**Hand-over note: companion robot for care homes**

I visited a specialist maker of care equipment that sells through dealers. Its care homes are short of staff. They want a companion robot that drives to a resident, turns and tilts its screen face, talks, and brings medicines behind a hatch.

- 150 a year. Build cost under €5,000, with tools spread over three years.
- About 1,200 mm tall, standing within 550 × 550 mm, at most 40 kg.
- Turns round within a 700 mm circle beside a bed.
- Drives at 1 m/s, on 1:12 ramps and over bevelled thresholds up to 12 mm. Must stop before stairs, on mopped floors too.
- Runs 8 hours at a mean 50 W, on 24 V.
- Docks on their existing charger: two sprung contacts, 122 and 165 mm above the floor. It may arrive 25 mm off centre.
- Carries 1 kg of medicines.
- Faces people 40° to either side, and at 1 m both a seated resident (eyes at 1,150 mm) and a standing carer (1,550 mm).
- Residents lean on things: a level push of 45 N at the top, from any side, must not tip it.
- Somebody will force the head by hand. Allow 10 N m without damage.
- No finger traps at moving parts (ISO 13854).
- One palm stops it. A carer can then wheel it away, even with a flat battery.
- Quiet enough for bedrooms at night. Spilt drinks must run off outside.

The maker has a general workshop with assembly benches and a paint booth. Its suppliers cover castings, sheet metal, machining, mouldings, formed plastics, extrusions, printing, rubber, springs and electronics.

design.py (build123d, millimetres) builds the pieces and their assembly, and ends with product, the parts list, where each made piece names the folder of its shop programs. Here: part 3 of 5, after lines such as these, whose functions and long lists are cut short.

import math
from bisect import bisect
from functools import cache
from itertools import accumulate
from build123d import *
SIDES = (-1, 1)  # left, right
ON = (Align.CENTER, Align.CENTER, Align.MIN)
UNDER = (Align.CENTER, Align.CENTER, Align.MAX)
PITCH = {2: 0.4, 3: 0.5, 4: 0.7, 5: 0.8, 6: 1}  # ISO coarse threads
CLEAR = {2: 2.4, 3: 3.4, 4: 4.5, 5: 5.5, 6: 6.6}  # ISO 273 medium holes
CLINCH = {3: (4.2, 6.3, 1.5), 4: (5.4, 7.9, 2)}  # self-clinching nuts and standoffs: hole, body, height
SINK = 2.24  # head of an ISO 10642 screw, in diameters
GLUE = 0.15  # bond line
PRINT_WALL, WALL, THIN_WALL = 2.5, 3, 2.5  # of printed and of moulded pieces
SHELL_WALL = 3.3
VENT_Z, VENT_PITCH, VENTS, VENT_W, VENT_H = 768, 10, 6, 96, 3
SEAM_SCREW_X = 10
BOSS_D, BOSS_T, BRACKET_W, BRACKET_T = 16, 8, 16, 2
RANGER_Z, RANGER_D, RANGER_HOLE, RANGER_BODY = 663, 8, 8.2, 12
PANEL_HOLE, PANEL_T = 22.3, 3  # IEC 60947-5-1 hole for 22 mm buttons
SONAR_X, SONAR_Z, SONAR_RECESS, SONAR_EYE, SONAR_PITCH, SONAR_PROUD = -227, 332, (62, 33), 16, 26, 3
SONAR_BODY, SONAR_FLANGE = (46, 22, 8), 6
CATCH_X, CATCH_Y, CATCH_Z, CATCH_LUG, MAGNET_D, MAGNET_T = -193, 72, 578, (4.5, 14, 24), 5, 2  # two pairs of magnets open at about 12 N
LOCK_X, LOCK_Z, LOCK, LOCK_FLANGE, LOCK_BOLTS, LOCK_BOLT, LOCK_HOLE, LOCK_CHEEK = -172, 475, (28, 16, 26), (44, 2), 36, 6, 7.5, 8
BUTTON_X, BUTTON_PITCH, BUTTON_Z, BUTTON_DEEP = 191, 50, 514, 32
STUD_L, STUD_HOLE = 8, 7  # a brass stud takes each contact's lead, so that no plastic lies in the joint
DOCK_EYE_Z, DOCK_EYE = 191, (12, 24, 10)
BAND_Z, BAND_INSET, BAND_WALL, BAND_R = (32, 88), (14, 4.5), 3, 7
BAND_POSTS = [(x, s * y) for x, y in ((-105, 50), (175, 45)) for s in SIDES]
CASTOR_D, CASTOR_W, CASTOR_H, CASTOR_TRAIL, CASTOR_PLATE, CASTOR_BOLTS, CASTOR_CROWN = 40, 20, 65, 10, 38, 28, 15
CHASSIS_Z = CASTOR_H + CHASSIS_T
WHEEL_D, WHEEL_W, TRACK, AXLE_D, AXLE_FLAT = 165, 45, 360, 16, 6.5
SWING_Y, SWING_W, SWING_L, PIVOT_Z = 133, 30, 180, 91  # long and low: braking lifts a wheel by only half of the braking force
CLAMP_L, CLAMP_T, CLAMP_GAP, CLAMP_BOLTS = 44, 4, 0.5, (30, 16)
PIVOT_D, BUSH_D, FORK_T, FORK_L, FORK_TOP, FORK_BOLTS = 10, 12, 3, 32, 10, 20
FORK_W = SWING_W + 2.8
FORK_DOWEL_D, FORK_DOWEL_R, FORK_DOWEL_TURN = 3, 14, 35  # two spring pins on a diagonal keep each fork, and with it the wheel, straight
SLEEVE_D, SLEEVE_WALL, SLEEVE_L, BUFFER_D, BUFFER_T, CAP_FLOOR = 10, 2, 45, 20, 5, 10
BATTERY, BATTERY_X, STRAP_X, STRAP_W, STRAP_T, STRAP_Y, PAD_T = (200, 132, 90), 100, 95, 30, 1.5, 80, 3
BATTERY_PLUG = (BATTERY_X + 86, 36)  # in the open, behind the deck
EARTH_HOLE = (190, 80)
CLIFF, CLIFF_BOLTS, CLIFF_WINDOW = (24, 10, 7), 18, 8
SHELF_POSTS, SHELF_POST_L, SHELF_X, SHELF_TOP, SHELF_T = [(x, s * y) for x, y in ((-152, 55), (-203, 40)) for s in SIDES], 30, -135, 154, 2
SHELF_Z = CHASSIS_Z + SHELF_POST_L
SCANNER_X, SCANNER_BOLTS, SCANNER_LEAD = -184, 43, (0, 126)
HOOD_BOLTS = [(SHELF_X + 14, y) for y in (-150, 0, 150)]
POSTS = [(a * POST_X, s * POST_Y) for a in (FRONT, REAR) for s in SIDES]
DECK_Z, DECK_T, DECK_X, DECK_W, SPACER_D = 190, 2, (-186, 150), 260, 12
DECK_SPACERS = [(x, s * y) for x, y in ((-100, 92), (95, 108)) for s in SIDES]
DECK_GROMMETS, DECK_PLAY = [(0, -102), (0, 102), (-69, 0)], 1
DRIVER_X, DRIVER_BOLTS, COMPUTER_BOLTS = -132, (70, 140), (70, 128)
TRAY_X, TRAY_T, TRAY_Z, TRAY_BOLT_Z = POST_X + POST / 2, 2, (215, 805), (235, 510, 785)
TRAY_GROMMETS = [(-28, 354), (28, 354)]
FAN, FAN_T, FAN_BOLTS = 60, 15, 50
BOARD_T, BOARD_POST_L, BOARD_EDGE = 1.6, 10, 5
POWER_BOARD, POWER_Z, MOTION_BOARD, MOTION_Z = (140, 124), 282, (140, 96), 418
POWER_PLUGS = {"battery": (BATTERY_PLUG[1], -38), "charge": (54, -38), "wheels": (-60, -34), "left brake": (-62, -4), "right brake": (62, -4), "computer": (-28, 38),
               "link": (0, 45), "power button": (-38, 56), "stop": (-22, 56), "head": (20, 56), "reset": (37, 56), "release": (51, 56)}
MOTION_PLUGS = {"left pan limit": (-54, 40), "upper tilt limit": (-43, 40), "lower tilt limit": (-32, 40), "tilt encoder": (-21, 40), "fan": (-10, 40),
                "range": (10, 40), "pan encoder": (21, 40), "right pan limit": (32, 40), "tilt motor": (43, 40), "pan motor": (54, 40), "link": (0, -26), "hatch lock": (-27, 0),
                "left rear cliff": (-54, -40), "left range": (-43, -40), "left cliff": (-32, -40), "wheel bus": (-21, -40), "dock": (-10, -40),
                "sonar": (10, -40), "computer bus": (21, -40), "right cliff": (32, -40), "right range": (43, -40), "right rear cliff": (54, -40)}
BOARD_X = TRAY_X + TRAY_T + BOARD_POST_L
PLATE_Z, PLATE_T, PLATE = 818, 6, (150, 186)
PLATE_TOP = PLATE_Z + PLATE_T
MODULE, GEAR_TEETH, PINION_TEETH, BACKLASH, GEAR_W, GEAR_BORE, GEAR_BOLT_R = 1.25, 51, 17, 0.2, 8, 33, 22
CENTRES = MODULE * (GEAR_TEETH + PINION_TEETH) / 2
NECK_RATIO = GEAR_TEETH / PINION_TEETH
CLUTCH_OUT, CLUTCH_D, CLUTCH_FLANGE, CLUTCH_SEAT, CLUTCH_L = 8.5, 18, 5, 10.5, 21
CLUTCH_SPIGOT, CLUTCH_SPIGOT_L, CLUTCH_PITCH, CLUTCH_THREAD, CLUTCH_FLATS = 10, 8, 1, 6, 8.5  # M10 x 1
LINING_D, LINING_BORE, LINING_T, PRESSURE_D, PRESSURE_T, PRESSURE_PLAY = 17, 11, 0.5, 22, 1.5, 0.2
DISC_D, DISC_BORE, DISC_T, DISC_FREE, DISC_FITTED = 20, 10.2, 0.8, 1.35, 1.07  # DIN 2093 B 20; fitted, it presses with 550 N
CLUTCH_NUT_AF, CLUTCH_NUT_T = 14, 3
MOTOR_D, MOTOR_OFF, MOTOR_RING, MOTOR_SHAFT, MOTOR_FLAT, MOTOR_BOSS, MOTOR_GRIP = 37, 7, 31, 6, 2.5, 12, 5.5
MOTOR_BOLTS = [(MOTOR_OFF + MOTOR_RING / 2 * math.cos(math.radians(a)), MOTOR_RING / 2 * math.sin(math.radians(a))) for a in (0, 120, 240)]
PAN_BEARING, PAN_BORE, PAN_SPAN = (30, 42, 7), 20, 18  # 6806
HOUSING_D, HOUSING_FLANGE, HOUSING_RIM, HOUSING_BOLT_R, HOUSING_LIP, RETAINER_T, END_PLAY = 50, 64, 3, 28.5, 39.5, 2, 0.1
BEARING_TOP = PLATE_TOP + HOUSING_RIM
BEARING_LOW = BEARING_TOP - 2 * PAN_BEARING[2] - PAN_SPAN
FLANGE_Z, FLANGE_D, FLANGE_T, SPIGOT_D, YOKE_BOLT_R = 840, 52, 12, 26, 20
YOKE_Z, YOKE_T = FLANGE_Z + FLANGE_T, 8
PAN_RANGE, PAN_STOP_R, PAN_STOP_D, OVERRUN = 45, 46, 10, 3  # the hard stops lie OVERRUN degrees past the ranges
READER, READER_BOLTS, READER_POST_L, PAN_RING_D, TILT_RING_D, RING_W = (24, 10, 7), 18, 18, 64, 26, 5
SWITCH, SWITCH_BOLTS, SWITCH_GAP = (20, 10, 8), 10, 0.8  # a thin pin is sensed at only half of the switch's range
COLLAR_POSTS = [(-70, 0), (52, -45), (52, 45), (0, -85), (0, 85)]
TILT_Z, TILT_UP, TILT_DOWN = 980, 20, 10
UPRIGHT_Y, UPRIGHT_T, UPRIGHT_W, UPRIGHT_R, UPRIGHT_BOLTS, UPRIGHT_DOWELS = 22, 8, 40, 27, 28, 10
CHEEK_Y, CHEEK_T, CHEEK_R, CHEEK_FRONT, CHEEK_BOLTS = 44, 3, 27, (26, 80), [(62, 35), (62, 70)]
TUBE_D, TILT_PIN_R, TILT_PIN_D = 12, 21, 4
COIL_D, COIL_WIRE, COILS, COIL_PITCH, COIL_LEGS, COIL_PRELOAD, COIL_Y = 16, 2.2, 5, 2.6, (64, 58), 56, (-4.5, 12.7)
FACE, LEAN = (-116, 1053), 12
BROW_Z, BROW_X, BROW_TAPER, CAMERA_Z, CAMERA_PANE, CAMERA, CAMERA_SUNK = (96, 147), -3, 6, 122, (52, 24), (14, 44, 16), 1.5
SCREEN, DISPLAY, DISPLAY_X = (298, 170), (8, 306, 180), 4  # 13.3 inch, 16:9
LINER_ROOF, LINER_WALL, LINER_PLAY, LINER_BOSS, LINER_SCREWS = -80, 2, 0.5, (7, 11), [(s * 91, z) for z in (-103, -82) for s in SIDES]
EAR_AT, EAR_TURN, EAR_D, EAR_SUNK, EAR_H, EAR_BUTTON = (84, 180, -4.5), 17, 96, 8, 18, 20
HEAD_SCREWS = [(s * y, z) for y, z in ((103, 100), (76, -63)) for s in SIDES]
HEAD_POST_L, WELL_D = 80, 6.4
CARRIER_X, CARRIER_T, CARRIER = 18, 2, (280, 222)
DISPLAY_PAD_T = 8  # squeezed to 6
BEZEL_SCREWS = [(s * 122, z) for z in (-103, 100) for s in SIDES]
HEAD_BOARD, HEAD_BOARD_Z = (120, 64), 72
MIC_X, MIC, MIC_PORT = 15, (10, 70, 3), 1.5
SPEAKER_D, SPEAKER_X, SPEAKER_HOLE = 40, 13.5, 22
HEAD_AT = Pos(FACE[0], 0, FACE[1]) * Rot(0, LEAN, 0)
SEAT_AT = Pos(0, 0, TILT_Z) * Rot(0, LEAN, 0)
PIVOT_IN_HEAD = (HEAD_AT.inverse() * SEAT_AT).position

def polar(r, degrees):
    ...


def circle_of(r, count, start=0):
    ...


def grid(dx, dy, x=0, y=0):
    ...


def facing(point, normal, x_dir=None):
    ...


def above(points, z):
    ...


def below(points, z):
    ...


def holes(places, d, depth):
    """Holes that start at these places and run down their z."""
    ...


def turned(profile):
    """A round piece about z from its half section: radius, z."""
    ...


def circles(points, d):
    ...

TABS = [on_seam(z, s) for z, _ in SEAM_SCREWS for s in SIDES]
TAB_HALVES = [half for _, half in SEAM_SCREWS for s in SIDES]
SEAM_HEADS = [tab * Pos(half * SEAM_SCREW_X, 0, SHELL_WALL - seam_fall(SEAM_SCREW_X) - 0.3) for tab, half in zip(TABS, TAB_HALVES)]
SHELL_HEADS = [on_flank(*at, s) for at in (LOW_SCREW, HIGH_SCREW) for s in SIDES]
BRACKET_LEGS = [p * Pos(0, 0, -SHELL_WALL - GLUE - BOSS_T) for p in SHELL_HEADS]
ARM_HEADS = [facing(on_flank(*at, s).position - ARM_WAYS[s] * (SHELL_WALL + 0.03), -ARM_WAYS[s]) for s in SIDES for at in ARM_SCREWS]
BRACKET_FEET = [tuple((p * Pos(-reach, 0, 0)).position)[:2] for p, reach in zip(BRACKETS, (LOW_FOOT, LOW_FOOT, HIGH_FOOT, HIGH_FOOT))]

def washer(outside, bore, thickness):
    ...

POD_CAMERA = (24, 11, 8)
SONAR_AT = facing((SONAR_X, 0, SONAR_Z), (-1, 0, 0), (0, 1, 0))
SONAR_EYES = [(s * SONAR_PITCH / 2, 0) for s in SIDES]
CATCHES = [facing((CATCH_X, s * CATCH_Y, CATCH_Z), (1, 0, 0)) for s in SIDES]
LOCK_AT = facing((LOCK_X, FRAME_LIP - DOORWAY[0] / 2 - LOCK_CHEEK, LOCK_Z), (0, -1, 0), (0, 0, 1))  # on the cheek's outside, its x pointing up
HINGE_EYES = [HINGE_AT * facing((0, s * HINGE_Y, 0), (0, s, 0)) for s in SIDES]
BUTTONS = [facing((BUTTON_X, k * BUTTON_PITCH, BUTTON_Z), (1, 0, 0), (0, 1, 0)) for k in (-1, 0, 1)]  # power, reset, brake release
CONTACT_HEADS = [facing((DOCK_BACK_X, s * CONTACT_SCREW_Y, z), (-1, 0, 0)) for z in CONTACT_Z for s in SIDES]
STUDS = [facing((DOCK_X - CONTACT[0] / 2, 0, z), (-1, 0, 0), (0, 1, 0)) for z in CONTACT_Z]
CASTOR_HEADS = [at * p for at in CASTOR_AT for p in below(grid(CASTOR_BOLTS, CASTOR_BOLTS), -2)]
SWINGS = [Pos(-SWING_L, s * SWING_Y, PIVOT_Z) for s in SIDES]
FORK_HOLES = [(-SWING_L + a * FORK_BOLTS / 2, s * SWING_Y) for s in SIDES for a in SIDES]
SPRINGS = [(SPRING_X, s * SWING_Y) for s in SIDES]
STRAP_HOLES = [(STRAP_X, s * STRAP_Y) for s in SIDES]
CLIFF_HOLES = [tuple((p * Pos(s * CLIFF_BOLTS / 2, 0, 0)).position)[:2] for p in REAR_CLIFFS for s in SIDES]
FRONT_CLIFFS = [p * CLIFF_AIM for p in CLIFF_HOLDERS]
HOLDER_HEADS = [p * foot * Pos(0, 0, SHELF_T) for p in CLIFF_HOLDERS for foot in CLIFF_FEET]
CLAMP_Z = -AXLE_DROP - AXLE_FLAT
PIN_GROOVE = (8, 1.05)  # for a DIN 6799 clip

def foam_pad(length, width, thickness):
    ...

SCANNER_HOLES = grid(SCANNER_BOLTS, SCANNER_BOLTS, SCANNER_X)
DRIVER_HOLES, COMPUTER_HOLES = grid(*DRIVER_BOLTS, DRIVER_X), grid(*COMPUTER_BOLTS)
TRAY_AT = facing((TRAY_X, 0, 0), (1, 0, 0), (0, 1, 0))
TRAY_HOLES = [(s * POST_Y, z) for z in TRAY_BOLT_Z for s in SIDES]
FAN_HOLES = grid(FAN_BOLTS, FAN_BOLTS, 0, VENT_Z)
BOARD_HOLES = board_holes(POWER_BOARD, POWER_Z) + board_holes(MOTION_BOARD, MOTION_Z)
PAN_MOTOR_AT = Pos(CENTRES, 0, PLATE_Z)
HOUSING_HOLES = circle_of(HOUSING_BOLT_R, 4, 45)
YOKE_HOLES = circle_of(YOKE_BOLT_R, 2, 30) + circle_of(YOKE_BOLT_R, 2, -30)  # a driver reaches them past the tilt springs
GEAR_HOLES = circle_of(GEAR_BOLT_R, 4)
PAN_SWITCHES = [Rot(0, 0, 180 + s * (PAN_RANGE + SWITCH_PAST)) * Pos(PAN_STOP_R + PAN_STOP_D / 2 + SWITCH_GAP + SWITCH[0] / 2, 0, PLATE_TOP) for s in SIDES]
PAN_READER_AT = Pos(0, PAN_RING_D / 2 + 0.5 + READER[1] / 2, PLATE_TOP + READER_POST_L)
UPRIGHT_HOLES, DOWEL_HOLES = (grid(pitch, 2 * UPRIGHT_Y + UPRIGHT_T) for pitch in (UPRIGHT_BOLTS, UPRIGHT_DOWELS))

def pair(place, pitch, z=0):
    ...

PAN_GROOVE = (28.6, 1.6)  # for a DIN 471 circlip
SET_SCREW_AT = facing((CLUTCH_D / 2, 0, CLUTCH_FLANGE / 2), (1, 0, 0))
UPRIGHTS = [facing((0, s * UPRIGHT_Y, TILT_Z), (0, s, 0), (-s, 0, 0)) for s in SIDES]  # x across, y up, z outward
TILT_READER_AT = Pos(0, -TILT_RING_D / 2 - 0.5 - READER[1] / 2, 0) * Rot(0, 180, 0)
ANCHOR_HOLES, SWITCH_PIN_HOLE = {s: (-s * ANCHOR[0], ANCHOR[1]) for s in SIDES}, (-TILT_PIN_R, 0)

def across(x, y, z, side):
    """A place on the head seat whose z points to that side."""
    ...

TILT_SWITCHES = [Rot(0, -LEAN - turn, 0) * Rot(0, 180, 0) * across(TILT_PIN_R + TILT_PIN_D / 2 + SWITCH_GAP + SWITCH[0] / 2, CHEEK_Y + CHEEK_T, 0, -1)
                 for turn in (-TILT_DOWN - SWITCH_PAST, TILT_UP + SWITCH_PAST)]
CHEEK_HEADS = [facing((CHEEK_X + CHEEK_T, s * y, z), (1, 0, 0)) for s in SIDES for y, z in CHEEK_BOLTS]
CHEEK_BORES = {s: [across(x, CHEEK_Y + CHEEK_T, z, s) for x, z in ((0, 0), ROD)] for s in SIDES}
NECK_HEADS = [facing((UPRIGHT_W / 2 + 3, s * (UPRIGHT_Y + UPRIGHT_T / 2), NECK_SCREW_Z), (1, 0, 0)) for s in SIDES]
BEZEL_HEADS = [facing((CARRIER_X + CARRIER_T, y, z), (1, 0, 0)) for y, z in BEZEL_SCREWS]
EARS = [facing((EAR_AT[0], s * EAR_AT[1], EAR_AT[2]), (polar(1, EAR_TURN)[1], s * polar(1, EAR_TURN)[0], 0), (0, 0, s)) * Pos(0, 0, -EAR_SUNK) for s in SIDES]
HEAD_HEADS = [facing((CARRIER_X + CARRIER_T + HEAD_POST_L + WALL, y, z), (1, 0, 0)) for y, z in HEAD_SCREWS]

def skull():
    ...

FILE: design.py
def make_ear():
    """A low dome; the speaker sounds through the ring round its button."""
    r, button, seat = EAR_D / 2, EAR_BUTTON / 2, SPEAKER_D / 2
    with BuildPart() as ear:
        with BuildSketch(Plane.XZ):
            with BuildLine():
                Spline((r + 0.5, -8), (r, 0), (r - 2, EAR_H - 8), (r - 9, EAR_H - 2.5), (r - 22, EAR_H - 0.5), (button + 2.5, EAR_H))
                Polyline((button + 2.5, EAR_H), (button + 2.5, SPEAKER_X + 2), (seat - 2.5, SPEAKER_X + 1.5), (seat - 2.5, SPEAKER_X), (seat + 0.2, SPEAKER_X),
                         (seat + 0.2, SPEAKER_X - 3), (seat + 2, SPEAKER_X - 3), (seat + 2, EAR_H - 3), (r - 10, EAR_H - 5), (r - 4.5, EAR_H - 9), (r - 4, -8), (r + 0.5, -8))
            make_face()
            Polygon((0, SPEAKER_X + 2), (button, SPEAKER_X + 2), (button, EAR_H - 0.5), (button - 1, EAR_H + 0.5), (0, EAR_H + 0.8), align=None)
        revolve(axis=Axis.Z)
        with Locations((0, 0, SPEAKER_X + 2)), PolarLocations(button + 1, 3):
            Box(5, 2, 2, align=ON)
        add(Pos(0, 0, GLUE) * EARS[1].inverse() * skull(), mode=Mode.SUBTRACT)
    return ear.part


CARRIER_AT = facing((CARRIER_X, 0, 0), (1, 0, 0), (0, 1, 0))
HEAD_BOARD_HOLES = grid(HEAD_BOARD[0] - 8, HEAD_BOARD[1] - 8, 0, HEAD_BOARD_Z)
CHEEK_HOLES = [(s * y, z + PIVOT_IN_HEAD.Z) for s in SIDES for y, z in CHEEK_BOLTS]
CARRIER_WINDOWS = [(-108, 15, 44, 110), (108, 15, 44, 110), (0, -72, 110, 44)]


def make_head_carrier():
    with BuildPart() as carrier:
        with BuildSketch():
            RectangleRounded(*CARRIER, 20)
            for y, z, width, height in CARRIER_WINDOWS:
                with Locations((y, z)):
                    RectangleRounded(width, height, 8, mode=Mode.SUBTRACT)
            circles(BEZEL_SCREWS + LINER_SCREWS, CLEAR[3])
            circles(HEAD_SCREWS + HEAD_BOARD_HOLES, CLINCH[3][0])
            circles(CHEEK_HOLES, CLINCH[4][0])
        extrude(amount=CARRIER_T)
    return carrier.part


def make_display_pad():
    return foam_pad(14, 90, DISPLAY_PAD_T)


# Standard parts and bought units

HEADS = {"ISO4762": {3: (5.5, 3, 2.5), 4: (7, 4, 3), 5: (8.5, 5, 4)}, "ISO7380": {3: (5.7, 1.65, 2), 4: (7.6, 2.2, 2.5), 5: (9.5, 2.75, 3)},
         "ISO10642": {4: (SINK * 4, 0, 2.5)}, "ISO4026": {3: (3, 0, 1.5)}, "TAPPING": {2.9: (5.5, 2.4, 2), 3.5: (6.6, 2.9, 2.5)}}  # head, height, key


@cache
def make_screw(name):
    kind, size = name.split()
    d, length = map(float, size.lstrip("M").split("x"))
    head, high, key = HEADS[kind][d]
    r, rim = d / 2, head / 2
    tip = [(0, -length), (0.1 * d, -length), (r, 0.8 * d - length)] if kind == "TAPPING" else [(0, -length), (0.38 * d, -length), (r, 0.12 * d - length)]
    top = {"ISO4762": [(r, 0), (rim, 0), (rim, 0.9 * high), (rim - 0.1 * high, high)], "ISO10642": [(r, r - rim), (rim, 0)], "ISO4026": [(r, 0)]}.get(
        kind, [(r, 0), (rim, 0), (rim, 0.15 * high), (0.9 * rim, 0.42 * high), (0.7 * rim, 0.75 * high), (0.45 * rim, high)])
    with BuildPart() as screw:
        add(turned(tip + top + [(0, high)]))
        with BuildSketch(Plane.XY.offset(high)):
            RegularPolygon(key / 2, 6, major_radius=False)
        extrude(amount=-0.4 * d, mode=Mode.SUBTRACT)
    return screw.part


def make_dowel(d, length):
    return turned([(0, 0), (d / 2 - 0.3, 0), (d / 2, 0.6), (d / 2, length - 0.6), (d / 2 - 0.3, length), (0, length)])


SPRING_PIN_L, SPRING_PIN_WALL, SPRING_PIN_SLOT = 10, 0.6, 0.36  # ISO 8752, drawn fitted; it is 3.3 to 3.5 across before it is driven in


def make_spring_pin():
    with BuildPart() as pin:
        Cylinder(FORK_DOWEL_D / 2, SPRING_PIN_L, align=UNDER)
        chamfer(pin.edges().filter_by(GeomType.CIRCLE), SPRING_PIN_WALL / 2)
        holes([Pos()], FORK_DOWEL_D - 2 * SPRING_PIN_WALL, SPRING_PIN_L)
        Box(SPRING_PIN_SLOT, FORK_DOWEL_D, SPRING_PIN_L, align=(Align.CENTER, Align.MAX, Align.MAX), mode=Mode.SUBTRACT)
    return pin.part


def make_insert():
    return turned([(2, 0), (2.5, 0), (2.5, -6), (2, -6)])


def make_magnet():
    return turned([(0, 0), (MAGNET_D / 2, 0), (MAGNET_D / 2, MAGNET_T), (0, MAGNET_T)])


def make_standoff(m, length):
    """Hexagonal, with a stud below and a thread above."""
    with BuildPart() as standoff:
        with BuildSketch():
            RegularPolygon({3: 5.5, 4: 7}[m] / 2, 6, major_radius=False)
        extrude(amount=length)
        Cylinder(m / 2, 6, align=UNDER)
        holes([Pos(0, 0, length)], m, min(length - 2, 10))
    return standoff.part


def make_clinch_nut(m):
    hole, body, height = CLINCH[m]
    return turned([(m / 2, -0.9), (hole / 2, -0.9), (hole / 2, 0), (body / 2, 0), (body / 2, height), (m / 2, height)])


def make_clinch_standoff():
    return washer(CLINCH[3][0], 3, TRAY_T + BOARD_POST_L)


def make_slot_nut():
    half = [(2.9, 1), (2.9, 0), (5.2, 0), (5.2, -1.4), (3, -3.6)]
    with BuildPart() as nut:
        with BuildSketch(Plane.XZ):
            Polygon(*half[::-1], *[(-x, z) for x, z in half], align=None)
        extrude(amount=5, both=True)
        Hole(2)
    return nut.part


RUBBER_GROMMET_HOLE = 20  # hole in the panel
RUBBER_GROMMET_T = 2  # panel thickness
RUBBER_GROMMET_BORE = 15  # bore, for the cable
RUBBER_GROMMET_OD = 25  # flange diameter
RUBBER_GROMMET_F = 2  # flange thickness, each side
RUBBER_GROMMET_H = 6  # height over all
RUBBER_GROMMET_SKIN = 0  # skin that closes the bore at the outer face, 0 if open


def make_rubber_grommet_grommet():
    with BuildPart() as grommet:
        with Locations((0, 0, RUBBER_GROMMET_F / 2), (0, 0, -RUBBER_GROMMET_T - RUBBER_GROMMET_F / 2)):
            Cylinder(RUBBER_GROMMET_OD / 2, RUBBER_GROMMET_F)
        fillet(grommet.edges(), 0.4 * RUBBER_GROMMET_F)
        with Locations((0, 0, -RUBBER_GROMMET_T / 2)):
            Cylinder(RUBBER_GROMMET_HOLE / 2, RUBBER_GROMMET_T)  # the groove that the panel sits in
        with Locations((0, 0, RUBBER_GROMMET_F - RUBBER_GROMMET_SKIN)):
            Cylinder(RUBBER_GROMMET_BORE / 2, RUBBER_GROMMET_H - RUBBER_GROMMET_SKIN, align=(Align.CENTER, Align.CENTER, Align.MAX), mode=Mode.SUBTRACT)
        rims = grommet.edges().filter_by(GeomType.CIRCLE).filter_by(lambda e: abs(e.radius - RUBBER_GROMMET_BORE / 2) < 0.01).sort_by(Axis.Z)
        fillet(rims[:1] if RUBBER_GROMMET_SKIN else rims, 0.2 * RUBBER_GROMMET_F)
    return grommet.part


def make_bush():
    return turned([(PIVOT_D / 2 + 0.02, -9), (BUSH_D / 2, -9), (BUSH_D / 2, 0), (9, 0), (9, 1), (PIVOT_D / 2 + 0.02, 1)])


def open_ring(outside, groove, t, mouth):
    with BuildPart() as clip:
        add(washer(outside, groove, t))
        Box(outside, mouth, 2 * t, align=(Align.MIN, Align.CENTER, Align.CENTER), mode=Mode.SUBTRACT)
    return clip.part


def make_e_clip():
    return open_ring(16, PIN_GROOVE[0], 1, 6.6)


CIRCLIP_T, CIRCLIP_LUG, CIRCLIP_LUG_W, CIRCLIP_BACK, CIRCLIP_GAP, CIRCLIP_HOLE = 1.5, 5, 4, 3.5, 4.2, 2  # DIN 471


def make_circlip():
    inner, across_gap = PAN_GROOVE[0] / 2, (CIRCLIP_GAP + CIRCLIP_LUG_W) / 2
    down = math.sqrt((inner + CIRCLIP_LUG - CIRCLIP_HOLE) ** 2 - across_gap ** 2)
    with BuildPart() as clip:
        with BuildSketch():
            with Locations((0, 0.2 * CIRCLIP_BACK)):
                Circle(inner + 0.8 * CIRCLIP_BACK)
            Rectangle(CIRCLIP_GAP + 2 * CIRCLIP_LUG_W, 2 * inner, align=(Align.CENTER, Align.MAX))
            Circle(inner + CIRCLIP_LUG, mode=Mode.INTERSECT)
            Circle(inner, mode=Mode.SUBTRACT)
            Rectangle(CIRCLIP_GAP, 2 * inner, align=(Align.CENTER, Align.MAX), mode=Mode.SUBTRACT)
            circles([(s * across_gap, -down) for s in SIDES], CIRCLIP_HOLE)
        extrude(amount=CIRCLIP_T)
    return clip.part


def make_disc_spring():
    """At its free height; the nut presses it flatter."""
    return turned([(DISC_D / 2, 0), (DISC_D / 2, DISC_T), (DISC_BORE / 2, DISC_FREE), (DISC_BORE / 2, DISC_FREE - DISC_T)])


def make_clutch_nut():
    with BuildPart() as nut:
        with BuildSketch():
            RegularPolygon(CLUTCH_NUT_AF / 2, 6, major_radius=False)
        extrude(amount=CLUTCH_NUT_T)
        Hole(CLUTCH_SPIGOT / 2)
    return nut.part


def make_inner_ring(size):
    return washer(size[0] + 0.32 * (size[1] - size[0]), size[0], size[2])


def make_outer_ring(size):
    return washer(size[1], size[0] + 0.32 * (size[1] - size[0]) + 0.2, size[2])


def make_castor_plate():
    with BuildPart() as plate:
        with BuildSketch():
            RectangleRounded(CASTOR_PLATE, CASTOR_PLATE, 5)
            circles(grid(CASTOR_BOLTS, CASTOR_BOLTS), CLEAR[4])
        extrude(amount=-2)
        add(turned([(0, -14), (3.6, -14), (5.8, -12.1), (4, -12.1), (4, -5.9), (CASTOR_CROWN - 1.6, -5.9), (CASTOR_CROWN - 5.6, -2), (0, -2)]))  # ball race and king pin
    return plate.part


CASTOR_AXLE = Pos(-CASTOR_TRAIL, 0, CASTOR_D / 2 - CASTOR_H) * Rot(90, 0, 0)


def make_castor_fork():
    with BuildPart() as fork:
        with BuildSketch(Plane.YZ):
            with Locations((0, -10 - CASTOR_H)):
                RectangleRounded(29, 2 * CASTOR_H, 5)
                RectangleRounded(25, 2 * CASTOR_H - 4, 3, mode=Mode.SUBTRACT)
        extrude(amount=CASTOR_D, both=True)
        with BuildSketch(Plane.XZ):
            with Locations((-CASTOR_TRAIL, CASTOR_D / 2 - CASTOR_H)):
                Circle(8)
            Polygon((-CASTOR_CROWN, -10), (-CASTOR_TRAIL - 7.5, CASTOR_D / 2 - CASTOR_H), (-CASTOR_TRAIL + 4, CASTOR_D / 2 - CASTOR_H - 6.5), (CASTOR_CROWN, -18),
                    (CASTOR_CROWN, -10), align=None)
        extrude(amount=20, both=True, mode=Mode.INTERSECT)
        with Locations((0, 0, -10)):
            Cone(CASTOR_CROWN, CASTOR_CROWN - 1.6, 4, align=ON)
        holes([Pos(0, 0, 0)], 8.2, 13)
        with Locations(CASTOR_AXLE):
            Cylinder(3, 33)
    return fork.part


def make_castor_wheel():
    r, w = CASTOR_D / 2, CASTOR_W / 2
    half = [(3.1, 12.3), (7.4, 12.3), (7.4, 4), (r - 8.5, 4), (r - 6, w), (r - 3, w), (r - 0.8, w - 1.2), (r, w - 3.5)]
    with BuildPart() as wheel:
        add(CASTOR_AXLE * turned([(x, -z) for x, z in half] + half[::-1]))
    return wheel.part


AXLE_END = SWING_Y - SWING_W / 2 + 1 - TRACK / 2


def make_hub_stator():
    """The fixed axle with its flat, and the wound stator."""
    neck = SWING_Y + SWING_W / 2 - TRACK / 2
    with BuildPart() as stator:
        add(turned([(0, AXLE_END), (AXLE_D / 2 - 0.5, AXLE_END), (AXLE_D / 2, AXLE_END + 0.5), (AXLE_D / 2, neck), (10, neck), (10, -12), (53, -12), (53, 12), (36, 12),
                    (36, -4), (10, -4), (10, 19), (0, 19)]))
        with Locations((AXLE_FLAT, 0, neck)):
            Box(5, AXLE_D, SWING_W, align=(Align.MIN, Align.CENTER, Align.MAX), mode=Mode.SUBTRACT)
    return stator.part


def make_hub_brake():
    """Inside the stator's ring: springs press its disc on the rotor's cover, and a coil lifts it."""
    return turned([(10, -4), (34, -4), (34, 10), (31, 10), (31, 13.8), (14, 13.8), (14, 10), (10, 10)])


def make_hub_rotor():
    w = WHEEL_W / 2
    with BuildPart() as rotor:
        add(turned([(10.05, -w), (24, -w), (30, 3 - w), (64, 3 - w), (64, w - 3), (30, w - 3), (24, w), (0, w), (0, 19.1), (10.05, 19.1), (10.05, 14), (53.6, 14), (53.6, -14),
                    (10.05, -14)]))
        holes(below(circle_of(58, 6), 3 - w), 6, 2)
    return rotor.part


def make_tyre():
    with BuildPart() as tyre:
        Cylinder(WHEEL_D / 2, WHEEL_W)
        fillet(tyre.edges().filter_by(GeomType.CIRCLE), 11)
        Hole(64)
    return tyre.part


def make_gear_motor():
    """37 mm spur gearbox and motor; the shaft stands off its middle."""
    with BuildPart() as motor:
        add(Pos(MOTOR_OFF, 0, 0) * turned([(0, -59.8), (5, -59.8), (5, -57.3), (16, -57.3), (17.25, -56), (17.25, -26.5), (MOTOR_D / 2, -26.5), (MOTOR_D / 2, 0), (0, 0)]))
        Cylinder(MOTOR_BOSS / 2, 6, align=ON)
        holes([Pos(0, 0, 6)], MOTOR_SHAFT + 0.06, 12)
        holes(above(MOTOR_BOLTS, 0), 3, 3)
        with Locations(*[(MOTOR_OFF, s * 11, -57.3) for s in SIDES]):  # terminals
            Box(3, 0.5, 6, align=UNDER)
    return motor.part


def make_motor_shaft():
    with BuildPart() as shaft:
        add(turned([(0, -5.9), (MOTOR_SHAFT / 2, -5.9), (MOTOR_SHAFT / 2, 20.5), (MOTOR_SHAFT / 2 - 0.5, 21), (0, 21)]))
        with Locations((MOTOR_FLAT, 0, 9)):
            Box(3, MOTOR_SHAFT, 13, align=(Align.MIN, Align.CENTER, Align.MIN), mode=Mode.SUBTRACT)
    return shaft.part


def case(length, width, height, radius=2, bolts=(), hole=0):
    with BuildPart() as box:
        with BuildSketch():
            RectangleRounded(length, width, radius)
            if bolts:
                circles(bolts, hole)
        extrude(amount=height)
    return box.part


def make_battery():
    with BuildPart() as pack:
        add(case(*BATTERY, 6))
        with Locations((BATTERY_PLUG[0] - BATTERY_X, BATTERY_PLUG[1], BATTERY[2])):  # XT60 socket
            Box(9, 16, 4, align=ON)
    return pack.part


DRIVER, COMPUTER, SOCKET = (97, 33), (100, 46), (10, 14, 6)  # length and height
DRIVER_PLUGS = {name: (DRIVER[0] / 2 - 8, 32 * k - 48) for k, name in enumerate(("left motor", "supply", "bus", "right motor"))}
COMPUTER_PLUGS = {name: (COMPUTER[0] / 2 - 8, 19 * k - 47.5) for k, name in enumerate(("supply", "scanner", "lower camera", "upper camera", "bus", "head"))}


def flanged_unit(bolts, length, height, plugs):
    """A finned case on a base plate with four holes, and a row of keyed sockets."""
    with BuildPart() as unit:
        add(case(length, bolts[1] + 10, 3, 3, grid(*bolts), CLEAR[4]))
        add(case(length, bolts[1] - 12, height))
        with Locations((-18, 0, height)), GridLocations(0, 10, 1, 10):
            Box(length, 5, 8, mode=Mode.SUBTRACT)
        with Locations(*above(plugs.values(), height)):
            Box(*SOCKET, align=ON)
    return unit.part


def make_wheel_driver():
    return flanged_unit(DRIVER_BOLTS, *DRIVER, DRIVER_PLUGS)


def make_navigation_computer():
    return flanged_unit(COMPUTER_BOLTS, *COMPUTER, COMPUTER_PLUGS)


def make_scanner():
    with BuildPart() as scanner:
        add(case(56, 56, 22, 8))
        add(turned([(0, 22), (23, 22), (21.5, 39), (19, 41), (0, 41)]))
        holes(below(grid(SCANNER_BOLTS, SCANNER_BOLTS), 0), 3, 6)
    return scanner.part


def make_cliff_sensor():
    with BuildPart() as sensor:
        add(case(*CLIFF, 1.5, [(s * CLIFF_BOLTS / 2, 0) for s in SIDES], 3.2))
        holes(below([(0, 0)], 0), 6, 0.5)  # lens
    return sensor.part


def make_fan_frame():
    with BuildPart() as frame:
        add(case(FAN, FAN, FAN_T, 4, grid(FAN_BOLTS, FAN_BOLTS), 4.3))
        Hole(FAN / 2 - 1.5)
        with Locations((0, 0, FAN_T)):
            Cylinder(14.5, 2.4, align=UNDER)
            with PolarLocations(FAN / 4, 3):
                Box(FAN / 2 - 1, 3, 2.4, align=UNDER)
    return frame.part


def make_fan_rotor():
    with BuildPart() as rotor:
        add(turned([(0, 1), (14.5, 1), (14.5, FAN_T - 2.4), (0, FAN_T - 2.4)]))
        with Locations((0, 0, 6.5)), PolarLocations(19.5, 7):
            Box(14, 13, 1, rotation=(38, 0, 0))
    return rotor.part


def make_reader():
    return case(*READER, 1.5, [(s * READER_BOLTS / 2, 0) for s in SIDES], 3.2)


def make_limit_switch():
    return case(*SWITCH, 1, [(s * SWITCH_BOLTS / 2, 0) for s in SIDES], 3.2)


EMERGENCY_STOP_D = 22  # threaded body in the hole
EMERGENCY_STOP_COLLAR = 29.5  # collar diameter
EMERGENCY_STOP_COLLAR_H = 11  # collar height
EMERGENCY_STOP_HEAD = 30  # mushroom head diameter
EMERGENCY_STOP_HEAD_H = 19  # head height
EMERGENCY_STOP_RISE = 39  # head's top above the panel
EMERGENCY_STOP_TRAVEL = 5  # travel to the latch
EMERGENCY_STOP_PANEL = 2  # panel thickness that it is drawn for
EMERGENCY_STOP_MAX_PANEL = 5  # thickest panel
EMERGENCY_STOP_NUT = 29  # fixing ring diameter
EMERGENCY_STOP_NUT_H = 6  # fixing ring height
EMERGENCY_STOP_DEEP = 47  # depth behind the panel's front
EMERGENCY_STOP_BLOCK_W = 10  # width of one contact block
EMERGENCY_STOP_BLOCK_L = 38  # length of the contact blocks
EMERGENCY_STOP_BLOCKS = 2  # contact blocks side by side
EMERGENCY_STOP_SCREW = 5.5  # head of a terminal screw, turned from behind


def make_emergency_stop_body():
    with BuildPart() as body:
        Cylinder(EMERGENCY_STOP_COLLAR / 2, EMERGENCY_STOP_COLLAR_H, align=(Align.CENTER, Align.CENTER, Align.MIN))
        fillet(body.edges().group_by(Axis.Z)[-1], 1.2)
        Cylinder(EMERGENCY_STOP_D / 2, EMERGENCY_STOP_MAX_PANEL + EMERGENCY_STOP_NUT_H + 2, rotation=(180, 0, 0), align=(Align.CENTER, Align.CENTER, Align.MIN))
        with Locations((0, 0, EMERGENCY_STOP_COLLAR_H)):
            Cylinder(0.41 * EMERGENCY_STOP_D + 0.15, 2 * EMERGENCY_STOP_TRAVEL + 2, mode=Mode.SUBTRACT)  # the head's stem slides here
    return body.part


def make_emergency_stop_head():
    with BuildPart() as head:
        with Locations((0, 0, EMERGENCY_STOP_RISE - EMERGENCY_STOP_HEAD_H / 2)):
            Cylinder(EMERGENCY_STOP_HEAD / 2, EMERGENCY_STOP_HEAD_H)
        fillet(head.edges().group_by(Axis.Z)[-1], 0.5 * EMERGENCY_STOP_HEAD_H)
        fillet(head.edges().group_by(Axis.Z)[0], 1.5)
        with Locations((0, 0, EMERGENCY_STOP_COLLAR_H - 0.8)):
            Cylinder(0.41 * EMERGENCY_STOP_D, EMERGENCY_STOP_RISE - EMERGENCY_STOP_COLLAR_H - 2, align=(Align.CENTER, Align.CENTER, Align.MIN))
        with BuildSketch(Plane.XY.offset(EMERGENCY_STOP_RISE)):  # arrows that show the way to turn
            for a in (0, 120, 240):
                SlotArc(CenterArc((0, 0), 0.19 * EMERGENCY_STOP_HEAD, a, 60), 0.035 * EMERGENCY_STOP_HEAD)
                with Locations(Location((*polar(0.19 * EMERGENCY_STOP_HEAD, a), 0), (0, 0, a + 30))):
                    RegularPolygon(0.07 * EMERGENCY_STOP_HEAD, 3)
        extrude(amount=-0.7, mode=Mode.SUBTRACT)
    return head.part


def make_emergency_stop_nut():
    with BuildPart() as nut:
        with Locations((0, 0, -EMERGENCY_STOP_PANEL - EMERGENCY_STOP_NUT_H / 2)):
            Cylinder(EMERGENCY_STOP_NUT / 2, EMERGENCY_STOP_NUT_H)
            with PolarLocations(EMERGENCY_STOP_NUT / 2, 12):
                Cylinder(0.05 * EMERGENCY_STOP_NUT, EMERGENCY_STOP_NUT_H, mode=Mode.SUBTRACT)
            Cylinder(EMERGENCY_STOP_D / 2, EMERGENCY_STOP_NUT_H, mode=Mode.SUBTRACT)
    return nut.part


def make_emergency_stop_contacts():
    top = -EMERGENCY_STOP_MAX_PANEL - EMERGENCY_STOP_NUT_H - 2
    with BuildPart() as contacts:
        with Locations((0, 0, top - 3)):
            Box(EMERGENCY_STOP_COLLAR, EMERGENCY_STOP_COLLAR, 6)  # coupling on the body's end
        fillet(contacts.edges().filter_by(Axis.Z), 2)
        with Locations((0, 0, (top - 6 - EMERGENCY_STOP_DEEP) / 2)):
            with GridLocations(EMERGENCY_STOP_BLOCK_W, 0, EMERGENCY_STOP_BLOCKS, 1):
                Box(EMERGENCY_STOP_BLOCK_W - 0.3, EMERGENCY_STOP_BLOCK_L, EMERGENCY_STOP_DEEP + top - 6)
        with GridLocations(EMERGENCY_STOP_BLOCK_W, EMERGENCY_STOP_BLOCK_L, EMERGENCY_STOP_BLOCKS, 2):
            with Locations((0, 0, 8 - EMERGENCY_STOP_DEEP)):
                Box(4.5, 12, 4.5, mode=Mode.SUBTRACT)  # the wire goes in at the block's end
        with GridLocations(EMERGENCY_STOP_BLOCK_W, EMERGENCY_STOP_BLOCK_L - 10, EMERGENCY_STOP_BLOCKS, 2):
            with Locations((0, 0, -EMERGENCY_STOP_DEEP)):
                Cylinder(EMERGENCY_STOP_SCREW / 2 + 0.5, 6, mode=Mode.SUBTRACT)
            with Locations((0, 0, 2.2 - EMERGENCY_STOP_DEEP)):
                Cylinder(EMERGENCY_STOP_SCREW / 2, 2.4)  # terminal screw, sunk
            with Locations((0, 0, 1 - EMERGENCY_STOP_DEEP)):
                Box(EMERGENCY_STOP_SCREW, 1, 1.6, mode=Mode.SUBTRACT)
    return contacts.part


def make_push_button():
    return turned([(0, -BUTTON_DEEP), (10, -BUTTON_DEEP), (10, -14), (11, -14), (11, 0), (12.5, 0), (12.5, 1), (11, 2.5), (8.5, 2.5), (8.5, 1.5), (8, 1.5), (8, 2.8), (0, 3)])


def make_button_nut():
    with BuildPart() as nut:
        with BuildSketch():
            RegularPolygon(12.5, 6, major_radius=False)
            Circle(11, mode=Mode.SUBTRACT)
        extrude(amount=3)
    return nut.part


def make_range_sensor():
    return turned([(0, -14), (RANGER_BODY / 2, -14), (RANGER_BODY / 2, -SHELL_WALL - GLUE), (RANGER_D / 2, -SHELL_WALL - GLUE), (RANGER_D / 2, 0), (0, 0)])


def make_sonar():
    with BuildPart() as sensor:
        add(Pos(0, 0, -SONAR_BODY[2]) * case(*SONAR_BODY))
        with Locations(*SONAR_EYES):
            Cylinder(SONAR_EYE / 2, PRINT_WALL + SONAR_PROUD, align=ON)
        fillet(sensor.edges().group_by(Axis.Z)[-1], 1)
    return sensor.part


LUG_HOLE, LUG_B, LUG_T, LUG_F, LUG_H, LUG_BARREL, LUG_BARREL_L, LUG_SLEEVE = 3.2, 5.7, 0.75, 5, 10, 3.3, 4.8, 4.3  # crimp ring terminal M3
LOCK_OD, LOCK_S, LOCK_B = 6.2, 0.8, 1.3  # DIN 127 B, pressed flat


def make_lug_terminal():
    with BuildPart() as terminal:
        with BuildSketch():
            Circle(LUG_B / 2)
            with Locations((LUG_F / 2 - 0.1, 0)):
                Rectangle(LUG_F - 0.2, 0.85 * LUG_BARREL)  # the neck, which runs into the barrel
            Circle(LUG_HOLE / 2, mode=Mode.SUBTRACT)
        extrude(amount=LUG_T)
        with BuildSketch(Plane.YZ.offset(LUG_F - 0.8)):
            with Locations((0, LUG_BARREL / 2)):
                Circle(LUG_BARREL / 2)
                Circle(LUG_BARREL / 2 - LUG_T, mode=Mode.SUBTRACT)
        extrude(amount=LUG_BARREL_L)
    return terminal.part


def make_lug_sleeve():
    with BuildPart() as sleeve:
        with BuildSketch(Plane.YZ.offset(LUG_F)):
            with Locations((0, LUG_BARREL / 2)):
                Circle(LUG_SLEEVE / 2)
                Circle(LUG_BARREL / 2 + 0.03, mode=Mode.SUBTRACT)
        extrude(amount=LUG_H)
    return sleeve.part


def make_lock_washer():
    with BuildPart() as ring_of_wire:
        add(washer(LOCK_OD, LOCK_OD - 2 * LOCK_B, LOCK_S))
        with Locations(Location((LOCK_OD / 2, 0, LOCK_S / 2), (30, 0, 0))):  # the slanting split
            Box(LOCK_OD / 2, 0.25, 4 * LOCK_S, mode=Mode.SUBTRACT)
    return ring_of_wire.part


def make_hatch_lock():
    """Drawn with its bolt pulled in, as when a carer opens the hatch."""
    with BuildPart() as lock:
        add(case(LOCK_FLANGE[0], LOCK[1], LOCK_FLANGE[1], 2, [(s * LOCK_BOLTS / 2, 0) for s in SIDES], 3.2))
        add(case(*LOCK))
        Cylinder(LOCK_BOLT / 2, LOCK_CHEEK, align=UNDER)
    return lock.part


def make_dock_receiver():
    return case(DOCK_EYE[1], DOCK_EYE[2], DOCK_EYE[0], 1)


def make_chest_camera():
    return case(*POD_CAMERA, 1)


def make_display():
    return case(DISPLAY[1], DISPLAY[2], DISPLAY[0], 1)


def make_face_camera():
    with BuildPart() as camera:
        with BuildSketch():
            SlotOverall(*CAMERA[1:])
        extrude(amount=-CAMERA[0])
        holes(above([(-12, 0), (12, 0)], 0), 8, 1)
    return camera.part


HEAD_PLUGS = {"supply": (-14, -23), "data": (14, -23), "display": (34, -8), "left speaker": (-48, 8), "right speaker": (48, 8), "camera": (-30, 22), "microphones": (30, 22)}


def make_head_computer():
    with BuildPart() as board:
        add(case(*HEAD_BOARD, BOARD_T, 3, grid(HEAD_BOARD[0] - 8, HEAD_BOARD[1] - 8), 3.2))
        with Locations((0, 6, BOARD_T)):  # heat sink
            Box(40, 36, 12, align=ON)
            with Locations((0, 0, 12)), GridLocations(6, 0, 6, 1):
                Box(3, 36, 16, mode=Mode.SUBTRACT)
        with Locations(*above(HEAD_PLUGS.values(), BOARD_T)):
            Box(*SOCKET, align=ON)
    return board.part


def make_microphones():
    return case(*MIC, 2)


def make_speaker():
    r = SPEAKER_D / 2
    return turned([(0, -9), (9, -9), (9, -5), (r - 4, -4), (r - 1.5, -1.5), (r, -1.5), (r, 0), (r - 2.5, 0), (5, -2.5), (0, -1.5)])


# Where the copies stand

def raised(places, z):
    return [p * Pos(0, 0, z) for p in places]


def flipped(places):
    return [p * Rot(180, 0, 0) for p in places]


def within(frame, places):
    return [frame * p for p in places]


DECK_TOP, SHELF_FLOOR, BATTERY_Z = DECK_Z + DECK_T, SHELF_Z + SHELF_T, CHASSIS_Z + STRAP_T
PIVOT_PINS = [p * facing((0, s * (FORK_W / 2 + FORK_T), 0), (0, s, 0), (0, 0, -1)) for p, s in zip(SWINGS, SIDES)]
BUSHES = [p * facing((0, s * SWING_W / 2, 0), (0, s, 0)) for p in SWINGS for s in SIDES]
GROMMETS = above(DECK_GROMMETS, DECK_TOP) + within(TRAY_AT, above(TRAY_GROMMETS, TRAY_T)) + [facing((SHELF_X + SHELF_T / 2, *SCANNER_LEAD), (1, 0, 0))]
POWER_AT, MOTION_AT = (TRAY_AT * Pos(0, z, TRAY_T + BOARD_POST_L) for z in (POWER_Z, MOTION_Z))
TRAY_WASHERS, M4_WASHER = within(TRAY_AT, above(TRAY_HOLES, TRAY_T)), (9, 4.3, 0.8)  # ISO 7089
FAN_AT = TRAY_AT * Pos(0, VENT_Z, TRAY_T)
TILT_MOTOR_AT = UPRIGHTS[1] * Pos(0, CENTRES, 0) * Rot(0, 0, 90)
MOTORS = [PAN_MOTOR_AT, TILT_MOTOR_AT]
MOTOR_SHAFTS = [p * Rot(0, 0, -NECK_RATIO * turn % (360 / PINION_TEETH)) for p, turn in zip(MOTORS, (0, 90 + LEAN))]  # in mesh with the gears
CLUTCHES = raised(MOTOR_SHAFTS, CLUTCH_OUT)
PINIONS = raised(CLUTCHES, CLUTCH_FLANGE + LINING_T)
LININGS = raised(PINIONS, -LINING_T) + raised(PINIONS, GEAR_W)
PRESSURE_WASHERS = raised(PINIONS, GEAR_W + LINING_T)
DISC_SPRINGS = raised(PRESSURE_WASHERS, PRESSURE_T)
GEARS = [Pos(0, 0, FLANGE_Z - GEAR_W), SEAT_AT * across(0, CHEEK_Y - GEAR_W, 0, 1)]
PAN_BEARINGS = [Pos(0, 0, BEARING_LOW), Pos(0, 0, BEARING_TOP - PAN_BEARING[2])]
READERS = [PAN_READER_AT, UPRIGHTS[1] * TILT_READER_AT]

SWITCHES = PAN_SWITCHES + within(SEAT_AT, TILT_SWITCHES)
COILS_AT = [facing((0, y, TILT_Z), (0, -1, 0), (1, 0, 0)) for y in COIL_Y]
TILT_ENDS, ROD_ENDS = ([SEAT_AT * CHEEK_BORES[s][k] for s in SIDES] for k in (0, 1))
NECK_HALVES = [Rot(0, 0, 0), Rot(0, 0, 180)]
FACE_AT = HEAD_AT * CARRIER_AT
HEAD_BOARD_AT = FACE_AT * Pos(0, HEAD_BOARD_Z, CARRIER_T + BOARD_POST_L)
INSERTS = [tab * Pos(half * SEAM_SCREW_X, 0, -1.3) for tab, half in zip(TABS, TAB_HALVES)]
MAGNETS = raised(CATCHES, -MAGNET_T) + CATCHES
BUTTON_NUTS = flipped(raised(BUTTONS, -PANEL_T))
LUGS, SONAR_SEAT = raised(STUDS, STUD_L), SONAR_AT * Pos(0, 0, -PRINT_WALL)

STANDOFFS = {  # thread, length, places
    "Band standoff": (4, CASTOR_H - BAND_Z[0] - BAND_WALL, below(BAND_POSTS, CASTOR_H)),
    "Shelf standoff": (4, SHELF_POST_L, above(SHELF_POSTS, CHASSIS_Z)),
    "Reader standoff": (3, READER_POST_L, pair(PAN_READER_AT, READER_BOLTS, -READER_POST_L)),
    "Head shell standoff": (3, HEAD_POST_L, within(FACE_AT, above(HEAD_SCREWS, CARRIER_T))),
    "Contact stud": (3, STUD_L, STUDS),
}
CLINCH_NUTS = {  # thread, places
    "Hood nut": (3, below(HOOD_BOLTS, SHELF_TOP - SHELF_T)),
    "Deck nut": (4, below(DRIVER_HOLES + COMPUTER_HOLES, DECK_Z)),
    "Fan nut": (4, within(TRAY_AT, below(FAN_HOLES, 0))),
    "Bracket nut": (4, flipped(raised(BRACKET_LEGS, -BRACKET_T))),
    "Cheek nut": (4, within(FACE_AT, below(CHEEK_HOLES, 0))),
    "Head shell nut": (3, within(FACE_AT, below(HEAD_SCREWS, 0))),
}
BOARD_STANDOFFS, HEAD_STANDOFFS = within(TRAY_AT, above(BOARD_HOLES, 0)), within(FACE_AT, above(HEAD_BOARD_HOLES, 0))
DOWELS = {  # diameter, length, places
    "Hinge pin": (5, 20, raised(HINGE_EYES, -6)),
    "Yoke dowel": (3, 12, flipped(above(DOWEL_HOLES, YOKE_Z + YOKE_T + 5))),
    "Pan stop pin": (PAN_STOP_D, 45, below([(-PAN_STOP_R, 0)], YOKE_Z + YOKE_T)),
    "Tilt switch pin": (TILT_PIN_D, 32, [UPRIGHTS[0] * Pos(*SWITCH_PIN_HOLE)]),
}
SCREWS = {
    "Castor screw, thread lock": ("ISO7380 M4x8", CASTOR_HEADS),
    "Fork screw, thread lock": ("ISO7380 M5x8", above(FORK_HOLES, CHASSIS_Z + FORK_T)),
    "Axle clamp screw, thread lock": ("ISO4762 M5x12", [p * q for p in SWINGS for q in below(grid(*CLAMP_BOLTS, SWING_L), CLAMP_Z - CLAMP_T)]),
    "Spring screw, thread lock": ("ISO4762 M5x60", above(SPRINGS, CHASSIS_Z + SLEEVE_L + CAP_FLOOR)),
    "Strap screw": ("ISO7380 M4x8", above(STRAP_HOLES, BATTERY_Z + STRAP_T)),
    "Earth screw": ("ISO7380 M4x8", above([EARTH_HOLE], CHASSIS_Z)),
    "Cliff sensor screw": ("ISO7380 M3x12", above(CLIFF_HOLES, CHASSIS_Z + CLIFF[2])),
    "Front cliff screw": ("TAPPING 2.9x13", flipped([p for at in FRONT_CLIFFS for p in pair(at, CLIFF_BOLTS)])),
    "Cliff holder screw": ("TAPPING 2.9x9.5", HOLDER_HEADS),
    "Scanner screw": ("ISO7380 M3x6", below(SCANNER_HOLES, SHELF_Z)),
    "Shelf screw": ("ISO7380 M4x8", above(SHELF_POSTS, SHELF_FLOOR)),
    "Hood screw": ("ISO7380 M3x6", above(HOOD_BOLTS, SHELF_TOP + SHELF_T)),
    "Post foot screw": ("ISO4762 M5x20", below(POSTS, CASTOR_H)),
    "Post top screw": ("ISO4762 M5x16", above(POSTS, PLATE_TOP)),
    "Spacer foot screw": ("ISO4762 M5x20", below(DECK_SPACERS, CASTOR_H)),
    "Deck screw": ("ISO4762 M5x12", above(DECK_SPACERS, DECK_TOP)),
    "Unit screw": ("ISO7380 M4x8", above(DRIVER_HOLES + COMPUTER_HOLES, DECK_TOP + 3)),
    "Tray screw": ("ISO7380 M4x8", raised(TRAY_WASHERS, M4_WASHER[2])),
    "Board screw": ("ISO7380 M3x6", within(TRAY_AT, above(BOARD_HOLES, TRAY_T + BOARD_POST_L + BOARD_T))),
    "Fan screw": ("ISO7380 M4x20", within(TRAY_AT, above(FAN_HOLES, TRAY_T + FAN_T))),
    "Bracket screw": ("ISO7380 M5x8", above(BRACKET_FEET[:2], CHASSIS_Z + BRACKET_T) + above(BRACKET_FEET[2:], PLATE_TOP + BRACKET_T)),
    "Band screw": ("ISO7380 M4x8", below(BAND_POSTS, BAND_Z[0])),
    "Shell screw": ("ISO10642 M4x16", SHELL_HEADS),
    "Seam screw": ("ISO10642 M4x10", SEAM_HEADS),
    "Arm screw": ("TAPPING 3.5x13", ARM_HEADS),
    "Lock screw": ("TAPPING 2.9x9.5", pair(LOCK_AT, LOCK_BOLTS, LOCK_FLANGE[1])),
    "Contact screw": ("ISO4762 M3x8", CONTACT_HEADS),
    "Terminal screw": ("ISO4762 M3x6", raised(LUGS, LUG_T + LOCK_S)),
    "Collar screw": ("TAPPING 3.5x16", below(COLLAR_POSTS, PLATE_Z)),
    "Housing screw": ("ISO7380 M3x12", above(HOUSING_HOLES, BEARING_TOP + END_PLAY + RETAINER_T)),
    "Motor screw, thread lock": ("ISO4762 M3x8", [m * p for m in MOTORS for p in above(MOTOR_BOLTS, MOTOR_GRIP)]),
    "Pinion set screw, thread lock": ("ISO4026 M3x6", [p * SET_SCREW_AT * Pos(0, 0, MOTOR_FLAT + 6 - CLUTCH_D / 2) for p in CLUTCHES]),
    "Gear screw, thread lock": ("ISO7380 M3x12", [g * p for g in GEARS for p in below(GEAR_HOLES, 0)]),
    "Reader screw": ("ISO7380 M3x12", [p for at in READERS for p in pair(at, READER_BOLTS, READER[2])]),
    "Switch screw": ("ISO7380 M3x12", [p for at in SWITCHES for p in pair(at, SWITCH_BOLTS, SWITCH[2])]),
    "Yoke screw": ("ISO4762 M4x16", above(YOKE_HOLES, YOKE_Z + YOKE_T)),
    "Upright screw": ("ISO10642 M4x16", below(UPRIGHT_HOLES, YOKE_Z)),
    "Tilt shaft screw, thread lock": ("ISO7380 M4x12", raised(TILT_ENDS, 1)),
    "Spring rod screw, thread lock": ("ISO7380 M4x12", raised(ROD_ENDS, 1)),
    "Anchor screw, thread lock": ("ISO7380 M4x16", [p * Pos(*ANCHOR_HOLES[s], UPRIGHT_T) for p, s in zip(UPRIGHTS, SIDES)]),
    "Neck cover screw": ("ISO4762 M3x8", [half * p for half in NECK_HALVES for p in NECK_HEADS]),
    "Cheek screw": ("ISO7380 M4x8", within(SEAT_AT, CHEEK_HEADS)),
    "Bezel screw": ("TAPPING 2.9x9.5", within(HEAD_AT, BEZEL_HEADS)),
    "Liner screw": ("TAPPING 2.9x9.5", within(FACE_AT, below(LINER_SCREWS, 0))),
    "Head computer screw": ("ISO7380 M3x6", within(FACE_AT, above(HEAD_BOARD_HOLES, CARRIER_T + BOARD_POST_L + BOARD_T))),
    "Head shell screw": ("ISO4762 M3x8", within(HEAD_AT, HEAD_HEADS)),
}


def at(places, piece):
    return [place * piece for place in places]


def screws(name):
    return at(SCREWS[name][1], make_screw(SCREWS[name][0]))


def standoffs(name):
    return at(STANDOFFS[name][2], make_standoff(*STANDOFFS[name][:2]))


def clinch_nuts(name):
    return at(CLINCH_NUTS[name][1], make_clinch_nut(CLINCH_NUTS[name][0]))


def dowels(name):
    return at(DOWELS[name][2], make_dowel(*DOWELS[name][:2]))


# Names and steps for the product's lists

COPIES = {name: row[-1] for table in (SCREWS, STANDOFFS, CLINCH_NUTS, DOWELS) for name, row in table.items()}
UP, DOWN, AHEAD, BEHIND, LEFT, RIGHT = (0, 0, 1), (0, 0, -1), (-1, 0, 0), (1, 0, 0), (0, -1, 0), (0, 1, 0)


def some(name, *numbers):
    """Copies by number; all of a fastener's if none is given."""
    return [f"{name}-{k}" for k in numbers or range(1, len(COPIES.get(name, [0])) + 1)]


def first(name, count):
    return some(name, *range(1, count + 1))


def way(place, sign=1):
    return [round(sign * v, 6) + 0 for v in Plane(place).z_dir]


def put(copies, direction=UP, travel=60):
    return {"put": [copies] if isinstance(copies, str) else copies, "from": list(direction), "travel": travel}


def drive(name, *numbers, travel=24):
    """Fasteners go in along their own axes; parallel ones share a step."""
    steps = {}
    for copy in some(name, *numbers):
        steps.setdefault(tuple(way(COPIES[name][int(copy.rpartition("-")[2]) - 1])), []).append(copy)
    return [put(copies, direction, travel) for direction, copies in steps.items()]


def group(name, start, steps, direction, travel):
    """Built on the bench, then fitted as one."""
    return [{"group": name, "steps": [{"put": [start]}, *steps]}, put("@" + name, direction, travel)]


def joined(how, host, *copies):
    return [[copy, host, how] for copy in copies]


def made(folder, material, finish, **more):
    return {"folder": folder, "material": material, "finish": finish, **more}


def bought(name, material, finish, grams, **more):
    return {"bought": name, "material": material, "finish": finish, "grams": grams, **more}


def thread(male, d, start, end, at=(0, 0), pitch=None):
    return {"male": male, "d": d, "pitch": pitch or PITCH[d], "from": [*at, start], "to": [*at, end]}


def spot(place, x=0, y=0, z=0):
    return list((place * Pos(x, y, z)).position)


WHITE, GREY, DARK, BLACK = "#f4f3ef paint", "#77787a paint", "#55534f paint", "black paint"
STEEL, SHEET, ALUMINIUM, BENT_ALUMINIUM, TURNED_STEEL = "mild steel S235", "steel DC01", "aluminium 6061-T6", "aluminium 5052-H32", "free-cutting steel 11SMnPb30"
STRONG_SHEET, STRONG_ALUMINIUM = "structural steel S355", "aluminium 7075-T6"
HUB_MOTOR = "brushless hub motor wheel 165 x 45, 24 V 150 W, 2.5 N m, spring-applied brake 3 N m 24 V 8 W, Hall sensors and 1024 line encoder"
CASTOR = "swivel castor for mobile robots, top plate 38 x 38, 40 x 20 rubber, trail 10, 25 kg"
GEAR_MOTOR = "gear motor 37 mm, 12 V, 35 rpm, 0.7 N m, 168:1, with suppression capacitor"
THIN_BEARING = "thin section bearing 30 x 42 x 7, radial, 2.9 kN"
STOP_BUTTON = "emergency stop button 22 mm, 30 mm head, twist release, 2 NC"
RING_TERMINAL = "crimp ring terminal M3, red, 0.5-1.5 mm2"
FAN_UNIT = "axial fan 60 x 60 x 15, 12 V 1.2 W"
HAND = ("left", "right")
WHEEL_SPEED = 116 * 6  # degrees a second: 1 m/s


def drive_unit(k):
    out, side = (LEFT, RIGHT)[k - 1], HAND[k - 1]
    return [*group(f"{side} drive unit", f"Swing arm-{k}", [
        put(f"Pivot bush-{2 * k - 1}", LEFT, 15), put(f"Pivot bush-{2 * k}", RIGHT, 15),
        put([f"Hub motor stator-{k}", f"Hub motor brake-{k}", f"Hub motor rotor-{k}", f"Tyre-{k}"], out, 40), put(f"Axle clamp-{k}", DOWN, 20),
        *drive("Axle clamp screw, thread lock", *range(4 * k - 3, 4 * k + 1))], UP, 120),
        put(f"Pivot pin-{k}", out, 50), put(f"Pivot clip-{k}", UP, 25),
        put(f"Spring sleeve-{k}"), put(f"Buffer-{k + 2}", UP, 15), put(f"Wheel spring-{k}", UP, 40), put(f"Spring cap-{k}", UP, 50)]


def clutch_stack(k):
    """What goes on a clutch's hub, in its order."""
    return [f"Clutch lining-{k}", f"Pinion-{k}", f"Clutch lining-{k + 2}", f"Pressure washer-{k}", f"Clutch disc spring-{k}", f"Clutch nut, thread lock-{k}"]


def clutch_steps(k):
    out = way(CLUTCHES[k - 1])
    return [*group(f"slip clutch {k}", f"Clutch hub-{k}", [put(copy, out, 20) for copy in clutch_stack(k)], out, 40), *drive("Pinion set screw, thread lock", k, travel=10)]


def bracket_steps(kind, before):
    return [step for k in (1, 2) for step in (*group(f"{kind} bracket {k}", f"{kind} shell bracket-{k}", drive("Bracket nut", before + k, travel=5), UP, 40),
                                              *drive("Bracket screw", before + k))]


def castor(k):
    return [f"Castor {part}-{k}" for part in ("plate", "fork", "wheel")]


def bearing(name, k):
    return [f"{name} bearing {part} ring-{k}" for part in ("outer", "inner")]


def seam_tabs(half):
    """The tabs bonded into this shell are those that the other one is screwed to."""
    return [k + 1 for k, through in enumerate(TAB_HALVES) if through != half]


def tab_steps(half):
    return [step for k in seam_tabs(half) for step in group(f"seam tab {k}", f"Seam tab-{k}", [put(f"Seam insert-{k}", way(TABS[k - 1]), 10)], way(TABS[k - 1], -1), 20)]


FACEWARD, NAPEWARD = way(FACE_AT, -1), way(FACE_AT)


# Wiring

def lead(d, finish, *route):
    """A cable by its corners, each rounded; a name among them is the body that carries those after it."""
    corners, body = [], "frame"
    for item in route:
        if isinstance(item, str):
            body = item
        else:
            corners.append((body, Vector(item)))
    ways = [(b - a).normalized() for (_, a), (_, b) in zip(corners, corners[1:])]
    through = [(*corners[0], ways[0])]
    for (body, corner), before, after in zip(corners[1:], ways, ways[1:]):
        cut = 3.3 * d * math.tan(math.radians(before.get_angle(after)) / 2)
        through += [(body, corner - before * cut, before), (body, corner + after * cut, after)] if cut > 1 else [(body, corner, after)]
    through.append((*corners[-1], ways[-1]))
    return {"d": d, "finish": finish + " rubber", "through": [[body, [round(v, 2) for v in point], [round(v, 3) for v in along]] for body, point, along in through]}


def plug(place, at, height, out):
    """The seat of a plug, and a corner so far in front of it."""
    return [spot(place, *at, height), spot(place, *at, height + out)]


def power(name, x):
    return plug(POWER_AT, POWER_PLUGS[name], BOARD_T, x - BOARD_X - BOARD_T)


def motion(name, x=106):
    return plug(MOTION_AT, MOTION_PLUGS[name], BOARD_T, x - BOARD_X - BOARD_T)


def driver(name, z):
    return plug(Pos(DRIVER_X, 0, DECK_TOP), DRIVER_PLUGS[name], top := DRIVER[1] + SOCKET[2], z - DECK_TOP - top)[::-1]


def computer(name, z):
    return plug(Pos(0, 0, DECK_TOP), COMPUTER_PLUGS[name], top := COMPUTER[1] + SOCKET[2], z - DECK_TOP - top)[::-1]
